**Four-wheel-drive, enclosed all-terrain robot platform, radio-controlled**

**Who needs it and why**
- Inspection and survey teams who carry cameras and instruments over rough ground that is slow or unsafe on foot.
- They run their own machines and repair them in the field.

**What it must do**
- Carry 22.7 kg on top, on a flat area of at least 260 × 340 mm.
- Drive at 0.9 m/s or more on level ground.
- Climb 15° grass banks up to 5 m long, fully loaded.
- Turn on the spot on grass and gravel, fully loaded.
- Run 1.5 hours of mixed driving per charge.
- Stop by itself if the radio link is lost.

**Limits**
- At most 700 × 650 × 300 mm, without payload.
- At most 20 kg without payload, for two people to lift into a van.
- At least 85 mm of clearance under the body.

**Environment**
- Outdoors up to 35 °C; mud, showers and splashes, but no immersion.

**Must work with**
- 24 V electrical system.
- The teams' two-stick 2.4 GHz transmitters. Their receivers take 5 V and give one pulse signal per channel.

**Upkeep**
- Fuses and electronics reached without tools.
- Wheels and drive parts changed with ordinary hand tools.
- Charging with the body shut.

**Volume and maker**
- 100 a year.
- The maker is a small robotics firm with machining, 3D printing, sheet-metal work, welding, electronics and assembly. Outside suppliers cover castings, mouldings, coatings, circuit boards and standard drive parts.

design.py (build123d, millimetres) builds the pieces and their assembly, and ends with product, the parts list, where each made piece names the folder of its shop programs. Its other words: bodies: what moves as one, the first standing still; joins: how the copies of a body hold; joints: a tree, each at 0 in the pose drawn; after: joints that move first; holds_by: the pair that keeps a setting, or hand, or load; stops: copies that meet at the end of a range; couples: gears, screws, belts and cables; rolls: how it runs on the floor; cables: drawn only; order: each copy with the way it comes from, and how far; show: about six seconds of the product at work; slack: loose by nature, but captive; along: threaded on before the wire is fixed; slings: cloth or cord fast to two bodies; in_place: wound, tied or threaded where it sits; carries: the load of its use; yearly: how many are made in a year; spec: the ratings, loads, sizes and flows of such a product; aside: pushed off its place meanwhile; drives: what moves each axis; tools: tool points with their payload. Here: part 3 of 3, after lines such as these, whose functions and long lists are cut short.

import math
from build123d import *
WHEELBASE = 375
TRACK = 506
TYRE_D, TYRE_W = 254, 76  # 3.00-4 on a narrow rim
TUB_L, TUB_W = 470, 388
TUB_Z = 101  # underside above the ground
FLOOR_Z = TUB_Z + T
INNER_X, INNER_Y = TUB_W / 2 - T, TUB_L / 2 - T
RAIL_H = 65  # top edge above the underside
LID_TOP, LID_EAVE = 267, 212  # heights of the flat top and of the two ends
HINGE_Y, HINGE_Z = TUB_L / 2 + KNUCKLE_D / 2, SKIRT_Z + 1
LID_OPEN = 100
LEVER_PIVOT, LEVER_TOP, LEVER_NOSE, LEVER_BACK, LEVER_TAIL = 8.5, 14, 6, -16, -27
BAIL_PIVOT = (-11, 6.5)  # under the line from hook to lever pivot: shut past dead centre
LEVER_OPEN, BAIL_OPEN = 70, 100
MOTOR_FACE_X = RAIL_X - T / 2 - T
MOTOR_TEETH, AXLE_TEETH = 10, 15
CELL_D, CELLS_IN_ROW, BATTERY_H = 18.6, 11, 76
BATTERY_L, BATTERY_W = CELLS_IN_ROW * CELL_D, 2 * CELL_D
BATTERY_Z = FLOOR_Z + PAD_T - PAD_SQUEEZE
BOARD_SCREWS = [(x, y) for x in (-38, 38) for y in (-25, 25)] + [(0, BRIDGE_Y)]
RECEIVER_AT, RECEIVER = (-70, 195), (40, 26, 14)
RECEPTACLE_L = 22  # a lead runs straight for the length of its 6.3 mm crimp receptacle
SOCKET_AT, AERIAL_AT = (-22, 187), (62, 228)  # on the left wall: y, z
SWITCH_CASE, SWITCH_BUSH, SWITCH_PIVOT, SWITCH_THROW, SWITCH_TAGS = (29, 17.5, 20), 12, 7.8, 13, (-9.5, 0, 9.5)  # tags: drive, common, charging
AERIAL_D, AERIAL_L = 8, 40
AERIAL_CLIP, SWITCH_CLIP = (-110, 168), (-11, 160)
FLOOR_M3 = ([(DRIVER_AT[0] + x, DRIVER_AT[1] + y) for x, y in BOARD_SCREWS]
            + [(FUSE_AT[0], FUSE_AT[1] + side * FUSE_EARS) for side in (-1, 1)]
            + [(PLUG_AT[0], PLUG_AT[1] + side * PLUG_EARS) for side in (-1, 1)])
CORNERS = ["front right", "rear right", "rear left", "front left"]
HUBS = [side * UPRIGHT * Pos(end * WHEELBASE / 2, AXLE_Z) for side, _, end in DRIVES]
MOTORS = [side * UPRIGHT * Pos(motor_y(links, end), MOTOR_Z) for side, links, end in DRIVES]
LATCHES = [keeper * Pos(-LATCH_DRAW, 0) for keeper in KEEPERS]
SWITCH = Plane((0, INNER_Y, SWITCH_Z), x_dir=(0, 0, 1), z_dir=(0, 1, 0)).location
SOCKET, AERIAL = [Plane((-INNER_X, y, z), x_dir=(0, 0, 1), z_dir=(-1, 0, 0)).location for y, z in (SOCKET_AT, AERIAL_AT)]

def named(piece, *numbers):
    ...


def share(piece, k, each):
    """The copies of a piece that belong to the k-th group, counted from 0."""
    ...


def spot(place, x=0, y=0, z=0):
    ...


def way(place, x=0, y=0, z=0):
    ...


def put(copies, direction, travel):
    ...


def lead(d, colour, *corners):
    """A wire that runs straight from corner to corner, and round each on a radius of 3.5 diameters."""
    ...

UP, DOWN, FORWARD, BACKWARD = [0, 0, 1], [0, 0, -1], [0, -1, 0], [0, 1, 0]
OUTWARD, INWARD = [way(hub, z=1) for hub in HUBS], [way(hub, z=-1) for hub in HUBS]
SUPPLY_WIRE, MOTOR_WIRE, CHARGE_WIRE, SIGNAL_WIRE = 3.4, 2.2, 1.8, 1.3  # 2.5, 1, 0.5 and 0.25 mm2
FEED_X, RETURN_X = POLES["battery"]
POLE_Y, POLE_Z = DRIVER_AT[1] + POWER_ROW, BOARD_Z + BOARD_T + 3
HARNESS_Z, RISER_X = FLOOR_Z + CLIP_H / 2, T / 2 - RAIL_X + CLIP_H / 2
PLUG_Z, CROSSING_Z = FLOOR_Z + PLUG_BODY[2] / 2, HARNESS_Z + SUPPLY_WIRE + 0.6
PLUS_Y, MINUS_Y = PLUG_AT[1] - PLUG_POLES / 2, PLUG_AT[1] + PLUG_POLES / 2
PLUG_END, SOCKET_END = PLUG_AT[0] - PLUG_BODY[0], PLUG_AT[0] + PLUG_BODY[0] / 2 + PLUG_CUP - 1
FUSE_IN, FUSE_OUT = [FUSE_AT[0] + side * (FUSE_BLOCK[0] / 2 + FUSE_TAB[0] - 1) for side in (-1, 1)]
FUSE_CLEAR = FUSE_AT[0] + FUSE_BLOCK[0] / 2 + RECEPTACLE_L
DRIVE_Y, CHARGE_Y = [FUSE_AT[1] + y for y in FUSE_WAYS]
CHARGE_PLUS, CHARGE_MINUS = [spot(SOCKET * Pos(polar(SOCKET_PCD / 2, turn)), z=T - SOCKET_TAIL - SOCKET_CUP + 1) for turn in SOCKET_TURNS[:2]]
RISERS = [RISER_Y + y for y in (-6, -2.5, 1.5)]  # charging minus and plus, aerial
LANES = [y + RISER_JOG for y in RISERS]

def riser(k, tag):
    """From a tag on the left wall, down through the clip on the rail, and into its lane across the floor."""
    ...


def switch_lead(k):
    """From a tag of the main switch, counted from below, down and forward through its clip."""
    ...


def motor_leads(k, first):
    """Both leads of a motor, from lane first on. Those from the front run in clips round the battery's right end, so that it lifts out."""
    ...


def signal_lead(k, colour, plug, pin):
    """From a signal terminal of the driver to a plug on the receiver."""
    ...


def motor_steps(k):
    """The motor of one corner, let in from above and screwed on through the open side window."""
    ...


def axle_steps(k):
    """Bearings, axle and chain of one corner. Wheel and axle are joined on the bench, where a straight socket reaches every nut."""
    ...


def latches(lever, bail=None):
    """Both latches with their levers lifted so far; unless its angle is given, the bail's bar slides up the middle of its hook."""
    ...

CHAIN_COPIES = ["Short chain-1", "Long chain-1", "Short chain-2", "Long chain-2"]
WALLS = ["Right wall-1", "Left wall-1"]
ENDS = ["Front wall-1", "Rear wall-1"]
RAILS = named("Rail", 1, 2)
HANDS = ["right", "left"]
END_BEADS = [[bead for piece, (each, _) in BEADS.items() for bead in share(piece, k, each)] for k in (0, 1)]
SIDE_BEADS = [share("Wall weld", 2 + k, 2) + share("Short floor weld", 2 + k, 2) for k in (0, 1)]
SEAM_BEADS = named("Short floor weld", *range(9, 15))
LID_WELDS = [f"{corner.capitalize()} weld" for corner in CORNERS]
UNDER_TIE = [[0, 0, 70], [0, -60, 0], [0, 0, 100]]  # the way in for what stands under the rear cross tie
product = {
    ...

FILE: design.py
    "joins": [
        # TIG: over the tabs from outside, in stitches along the underside, and short fillets inside
        *[["Floor-1", plate, "weld"] for plate in WALLS + ENDS + RAILS],
        *[[end, plate, "weld"] for end in ENDS for plate in WALLS + RAILS],
        *[[gusset, plate[k], "weld"] for k in (0, 1) for gusset in share("Gusset", k, 2) for plate in (WALLS, RAILS)],
        *[[tie, wall, "weld"] for tie in named("Cross tie", 1, 2) for wall in WALLS],
        *[[lug, plate, "weld"] for k, plate in enumerate(("Cross tie-2", "Lid-1")) for lug in share("Stay lug", k, 2)],
        *[[bead, plate, "weld"] for plate, beads in zip([*ENDS, *WALLS, "Floor-1"], [*END_BEADS, *SIDE_BEADS, SEAM_BEADS]) for bead in beads],
        *[[f"{weld}-1", "Lid-1", "weld"] for weld in LID_WELDS],
        *[[plate, "Lid-1", "weld"] for plate in named("Lid rib", 1, 2, 3, 4) + named("Strap lug", 1, 2, 3, 4)],
        *[[f"Axle-{n}", f"Wheel flange-{n}", "weld"] for n in (1, 2, 3, 4)],
        *[[standoff, wall, "press"] for k, wall in enumerate(WALLS) for standoff in share("Cover standoff", k, 8)],
        *[[nut, "Floor-1", "press"] for nut in share("Floor nut", 0, len(FLOOR_M3)) + share("Bracket nut", 0, 4)],
        *[[nut, "Rear wall-1", "press"] for nut in share("Hinge wall nut", 0, 4)],
        *[[nut, "Hinge lid leaf-1", "press"] for nut in share("Hinge lid nut", 0, 3)],
        *[[f"Lid cord-{n}", lug, "tie"] for n in (1, 2) for lug in named("Stay lug", n, n + 2)],
        # Self-adhesive backs
        *[[f"Cover gasket-{n}", f"Side cover-{n}", "glue"] for n in (1, 2)],
        ["Battery pad-1", "Floor-1", "glue"], ["Battery pad-2", "Floor-1", "glue"], ["Battery pad-3", "Battery bracket-1", "glue"],
        *[[clip, "Floor-1", "glue"] for clip in share("Cable clip", 0, 6)], ["Cable clip-7", "Rail-2", "glue"],
        ["Receiver tape-1", "Floor-1", "glue"], ["Receiver-1", "Receiver tape-1", "glue"],
        ["Grommet-1", "Left wall-1", "snap"], ["Aerial-1", "Grommet-1", "press"],
        # Plugs and fuses are held by the spring of their contacts, and pull out by hand
        ["Servo plug-1", "Receiver-1", "press"], ["Servo plug-2", "Receiver-1", "press"], ["Battery plug-1", "Battery socket-1", "press"],
        ["Drive fuse-1", "Fuse holder-1", "press"], ["Charging fuse-1", "Fuse holder-1", "press"],
    ],
    "joints": [
        *[{"name": f"{corner} {part}", "type": "hinge", "on": "frame", "moves": f"{corner} {part}", "at": spot(places[k], z=at), "axis": [1, 0, 0]}
          for part, places, at in (("wheel", HUBS, TUB_W / 2), ("motor", MOTORS, MOTOR_FACE_X)) for k, corner in enumerate(CORNERS)],
        # A bail is trapped in its hook until the lever is lifted; then it is slack, and is swung off
        *[{"name": f"{hand} lever", "type": "hinge", "on": "frame", "moves": f"{hand} lever", "at": spot(LATCHES[k], z=LEVER_PIVOT), "axis": [-1, 0, 0],
           "range": [0, LEVER_OPEN], "holds_by": [f"Latch bail-{k + 1}", f"Latch keeper-{k + 1}"]} for k, hand in enumerate(HANDS)],
        *[{"name": f"{hand} bail", "type": "hinge", "on": f"{hand} lever", "moves": f"{hand} bail", "at": spot(LATCHES[k], BAIL_PIVOT[0], 0, BAIL_PIVOT[1]), "axis": [1, 0, 0],
           "slack": True} for k, hand in enumerate(HANDS)],
        {"name": "lid", "type": "hinge", "on": "frame", "moves": "lid", "at": [0, HINGE_Y, HINGE_Z], "axis": [-1, 0, 0], "range": [0, LID_OPEN],
         "after": latches(LEVER_OPEN, BAIL_OPEN), "holds_by": "hand"},
        {"name": "switch", "type": "hinge", "on": "frame", "moves": "switch", "at": spot(SWITCH, z=SWITCH_PIVOT), "axis": way(SWITCH, y=1), "range": [-SWITCH_THROW, SWITCH_THROW],
         "holds_by": ["Switch lever-1", "Main switch-1"]},
    ],
    "stops": [{"joint": "lid", "at": 0, "between": ["Lid-1", "Right wall-1"]},
              *[{"joint": f"{hand} lever", "at": 0, "between": [f"Latch lever-{k + 1}", f"Latch base-{k + 1}"]} for k, hand in enumerate(HANDS)]],
    "slings": [[cord, "frame", "lid"] for cord in named("Lid cord", 1, 2)],
    "couples": [{"follows": f"{corner} motor", "drive": f"{corner} wheel", "ratio": AXLE_TEETH / MOTOR_TEETH, "between": [f"Motor sprocket-{k + 1}", f"Axle sprocket-{k + 1}"], "belt": CHAIN_COPIES[k]}
                for k, corner in enumerate(CORNERS)],
    # 1.6 N m at 122 rpm through 10:15. The peak turns the laden robot on the spot, at 5.2 A, which is each motor's own limit in the driver.
    "drives": [{"joint": f"{corner} wheel", "by": [f"Gearbox-{k + 1}", f"Motor shaft-{k + 1}"], "rated": 2.35, "peak": 7, "speed": 488, "brake": False} for k, corner in enumerate(CORNERS)],
    "rolls": {"along": FORWARD, "wheels": [[f"{corner} wheel", f"Tyre-{k + 1}"] for k, corner in enumerate(CORNERS)]},
    "tools": [{"on": "Lid-1", "at": [0, 0, LID_TOP], "payload_kg": 22.7}],
    "carries": [{"on": ["Lid-1"], "newtons": 223}],
    # 24 V: battery, 25.2 V and 10.5 Ah -> XT60 plug -> 25 A fuse -> the main switch's common; lever up -> driver J3, on 2.5 mm2; 8.4 A rated, 21 A at most. Its other positions cut all drives.
    # Charging, 2 A at up to 29.4 V: lever down -> 3 A fuse, on 2.5 mm2 -> capped M12 socket, and back to battery minus, on 0.5 mm2. Driving or switched off, the socket is dead.
    # Motors: front left J1, rear left J2, front right J4, rear right J5, each on two leads of 1 mm2 and a bridge of its own; 2.1 A rated, limited to 5.2 A.
    # 5 V, 0.1 A: the driver's regulator -> J6 -> receiver; its channels 1 and 2 -> J6, steering and throttle; the aerial hangs on a coaxial lead.
    # The driver brakes to a stand when the sticks are let go or the transmitter is switched off. There are no holding brakes, encoders or fans.
    "cables": [
        lead(SUPPLY_WIRE, "red", (-BATTERY_L / 2, CELL_D / 2, BATTERY_Z + 20), (-131, CELL_D / 2, BATTERY_Z + 20), (-131, PLUS_Y, PLUG_Z), (PLUG_END, PLUS_Y, PLUG_Z)),
        lead(SUPPLY_WIRE, "black", (-BATTERY_L / 2, -CELL_D / 2, BATTERY_Z + 20), (-137, -CELL_D / 2, BATTERY_Z + 20), (-137, MINUS_Y, PLUG_Z), (PLUG_END, MINUS_Y, PLUG_Z)),
        lead(SUPPLY_WIRE, "red", (SOCKET_END, PLUS_Y, PLUG_Z), (FUSE_IN, PLUS_Y, PLUG_Z)),
        lead(SUPPLY_WIRE, "black", (SOCKET_END, MINUS_Y, PLUG_Z), (SOCKET_END + 8, MINUS_Y, PLUG_Z), (SOCKET_END + 22, LANES[0], HARNESS_Z), (RETURN_X, LANES[0], HARNESS_Z),
             (RETURN_X, POLE_Y - 14, POLE_Z), (RETURN_X, POLE_Y, POLE_Z)),
        lead(SUPPLY_WIRE, "red", *switch_lead(1), (FUSE_CLEAR + 18, LANES[0], CROSSING_Z), (FUSE_CLEAR + 18, DRIVE_Y, PLUG_Z), (FUSE_OUT, DRIVE_Y, PLUG_Z)),
        lead(SUPPLY_WIRE, "red", *switch_lead(0), (FUSE_CLEAR + 13, LANES[2] + 6, HARNESS_Z), (FEED_X, LANES[2] + 6, HARNESS_Z), (FEED_X, POLE_Y - 10, POLE_Z), (FEED_X, POLE_Y, POLE_Z)),
        lead(SUPPLY_WIRE, "orange", *switch_lead(2), (FUSE_CLEAR + 13, LANES[0], CROSSING_Z), (FUSE_CLEAR + 13, CHARGE_Y, PLUG_Z), (FUSE_OUT, CHARGE_Y, PLUG_Z)),
        lead(CHARGE_WIRE, "orange", *riser(1, CHARGE_PLUS), (FUSE_IN - RECEPTACLE_L - 10, LANES[1], CROSSING_Z), (FUSE_IN - RECEPTACLE_L, CHARGE_Y + 12, CROSSING_Z), (FUSE_IN - RECEPTACLE_L, CHARGE_Y, PLUG_Z), (FUSE_IN, CHARGE_Y, PLUG_Z)),
        lead(CHARGE_WIRE, "black", *riser(0, CHARGE_MINUS), (SOCKET_END + 3, LANES[0], CROSSING_Z), (SOCKET_END + 8, MINUS_Y, CROSSING_Z), (SOCKET_END, MINUS_Y, PLUG_Z + 2)),
        *motor_leads(0, 2), *motor_leads(1, 0), *motor_leads(2, 2), *motor_leads(3, 0),
        signal_lead(0, "black", 0, -1), signal_lead(1, "red", 0, 0), signal_lead(2, "white", 0, 1), signal_lead(3, "yellow", 1, 1),
        # Clipped to floor and rail; what is free above the rail is too short to reach a chain
        lead(SIGNAL_WIRE, "grey", (RECEIVER_AT[0] - RECEIVER[0] / 2, RECEIVER_AT[1], FLOOR_Z + 8), (AERIAL_CLIP[0], RECEIVER_AT[1], HARNESS_Z), (AERIAL_CLIP[0], LANES[2] + 4, HARNESS_Z),
             (RISER_X, RISERS[2], HARNESS_Z), (RISER_X, RISERS[2], TUB_Z + RAIL_H + 10), (-INNER_X + AERIAL_L / 2, *AERIAL_AT), spot(AERIAL, z=-AERIAL_L / 4)),
    ],
    "order": [
        {"put": ["Floor-1"]},
        put(share("Floor nut", 0, len(FLOOR_M3)) + share("Bracket nut", 0, 4), DOWN, 10),
        put(RAILS, UP, 20),
        *[step for k, wall in enumerate(WALLS) for step in (
            {"group": wall, "steps": [{"put": [wall]}, put(share("Cover standoff", k, 8), INWARD[2 * k], 10), put(share("Gusset", k, 2), INWARD[2 * k], 10)]},
            put([f"@{wall}"], OUTWARD[2 * k], 60))],
        put(["Front wall-1"], FORWARD, 20),
        {"group": "rear wall", "steps": [{"put": ["Rear wall-1"]}, put(share("Hinge wall nut", 0, 4), FORWARD, 10)]},
        put(["@rear wall"], BACKWARD, 20),
        put(named("Cross tie", 1, 2), UP, 20),
        put(named("Stay lug", 1, 2), DOWN, 20),
        put(END_BEADS[0], FORWARD, 10),
        put(END_BEADS[1], BACKWARD, 10),
        *[put(SIDE_BEADS[k], OUTWARD[2 * k], 10) for k in (0, 1)],
        put(SEAM_BEADS, DOWN, 10),
        {"put": named("Cable clip", 1, 2), "path": UNDER_TIE},
        put(named("Cable clip", 3, 4, 5, 6), UP, 170),
        {"put": ["Cable clip-7"], "path": [[20, 0, 0], *UNDER_TIE]},
        *[step for k in range(4) for step in motor_steps(k)],
        *[step for k in (0, 1) for step in (
            {"group": f"cover {k + 1}", "steps": [{"put": [f"Side cover-{k + 1}"]}, put([f"Cover gasket-{k + 1}"], INWARD[2 * k], 10)]},
            put([f"@cover {k + 1}"], OUTWARD[2 * k], 15), put(share("Cover screw", k, 8), OUTWARD[2 * k], 15))],
        *[step for k in range(4) for step in axle_steps(k)],
        *[put([f"{piece}-1"], UP, 170) for piece in ("Heat sink", "Thermal pad", "Driver board", "Receiver tape", "Receiver")],
        put(share("Board screw", 0, len(BOARD_SCREWS)), UP, 170),
        put(named("Servo plug", 1, 2), UP, 160),
        {"put": ["Fuse holder-1", "Battery socket-1"], "path": UNDER_TIE},
        {"put": share("Holder screw", 0, 4), "path": UNDER_TIE},
        {"put": ["Drive fuse-1", "Charging fuse-1"], "path": UNDER_TIE},
        {"put": ["Battery plug-1"], "path": [[-12, 0, 0], *UNDER_TIE]},
        put(["Main switch-1", "Switch lever-1"], FORWARD, 35),
        put(["Panel nut-1"], BACKWARD, 35),
        put(["Charging socket-1"], OUTWARD[2], 25),
        put(["Socket nut-1"], INWARD[2], 25),
        put(["Socket cap-1"], OUTWARD[2], 15),
        put(["Grommet-1"], OUTWARD[2], 15),
        put(["Aerial-1"], INWARD[2], 45),
        put(named("Battery pad", 1, 2), UP, 170),
        put(["Battery-1"], UP, 170),
        {"group": "bracket", "steps": [{"put": ["Battery bracket-1"]}, put(["Battery pad-3"], DOWN, 90)]},
        put(["@bracket"], UP, 170),
        put(share("Bracket screw", 0, 4), UP, 170),
        # Once the lid is on, each shut latch is slid down until its bail touches the hook, then opened, set lower by its draw and tightened
        *[put([f"Latch {part}-{n}" for part in ("base", "lever", "bail")], FORWARD, 20) for n in (1, 2)],
        put(named("Latch nut", 1, 3), DOWN, 40),
        put(named("Latch nut", 2, 4), DOWN, 40),
        {"put": share("Latch washer", 0, 4), "path": [[0, 15, 0], [0, 0, 110]]},
        {"put": share("Latch screw", 0, 4), "path": [[0, 15, 0], [0, 0, 110]]},
        {"group": "hinge", "steps": [{"put": ["Hinge wall leaf-1", "Hinge lid leaf-1"]}, put(share("Hinge lid nut", 0, 3), FORWARD, 10)]},
        put(["@hinge"], BACKWARD, 15),
        put(share("Hinge wall screw", 0, 4), BACKWARD, 15),
        {"group": "lid", "steps": [{"put": ["Lid-1"]}, *[put([f"{weld}-1"], out, 10) for weld, out in zip(LID_WELDS, OUTWARD)], put(named("Stay lug", 3, 4), DOWN, 80),
                                   put(named("Lid rib", 1, 2, 3, 4), DOWN, 80), put(named("Strap lug", 1, 2, 3, 4), UP, 30),
                                   put(share("Latch keeper", 0, 2), FORWARD, 10), put(share("Keeper rivet", 0, 4), FORWARD, 10)]},
        {**put(["@lid"], UP, 80), "aside": {bail: [0, -5, 0] for bail in named("Latch bail", 1, 2)}},  # the bails are swung out for it
        put(share("Hinge lid screw", 0, 3), BACKWARD, 15),
        {"put": named("Lid cord", 1, 2), "in_place": "tied"},  # with the lid raised
    ],
    "show": [
        {"move": {"switch": SWITCH_THROW}, "seconds": 0.3},
        {"move": {"roll": 600}, "seconds": 1.8},
        {"move": {"roll": 0}, "seconds": 1.8},
        *[{"move": latches(LEVER_OPEN * k / 4), "seconds": 0.15, "steady": True} for k in (1, 2, 3, 4)],
        {"move": latches(LEVER_OPEN, BAIL_OPEN), "seconds": 0.3},
        {"move": {"lid": LID_OPEN}, "seconds": 1.4},
    ],
    "spec": {
        "grams": 17900, "size": [TRACK + TYRE_W, WHEELBASE + TYRE_D, LID_TOP], "volts": 24, "watts": 139, "run_hours": 1.5,
        "loads": [{"joint": f"{corner} wheel", "newton_metres": 7} for corner in CORNERS],
    },
}
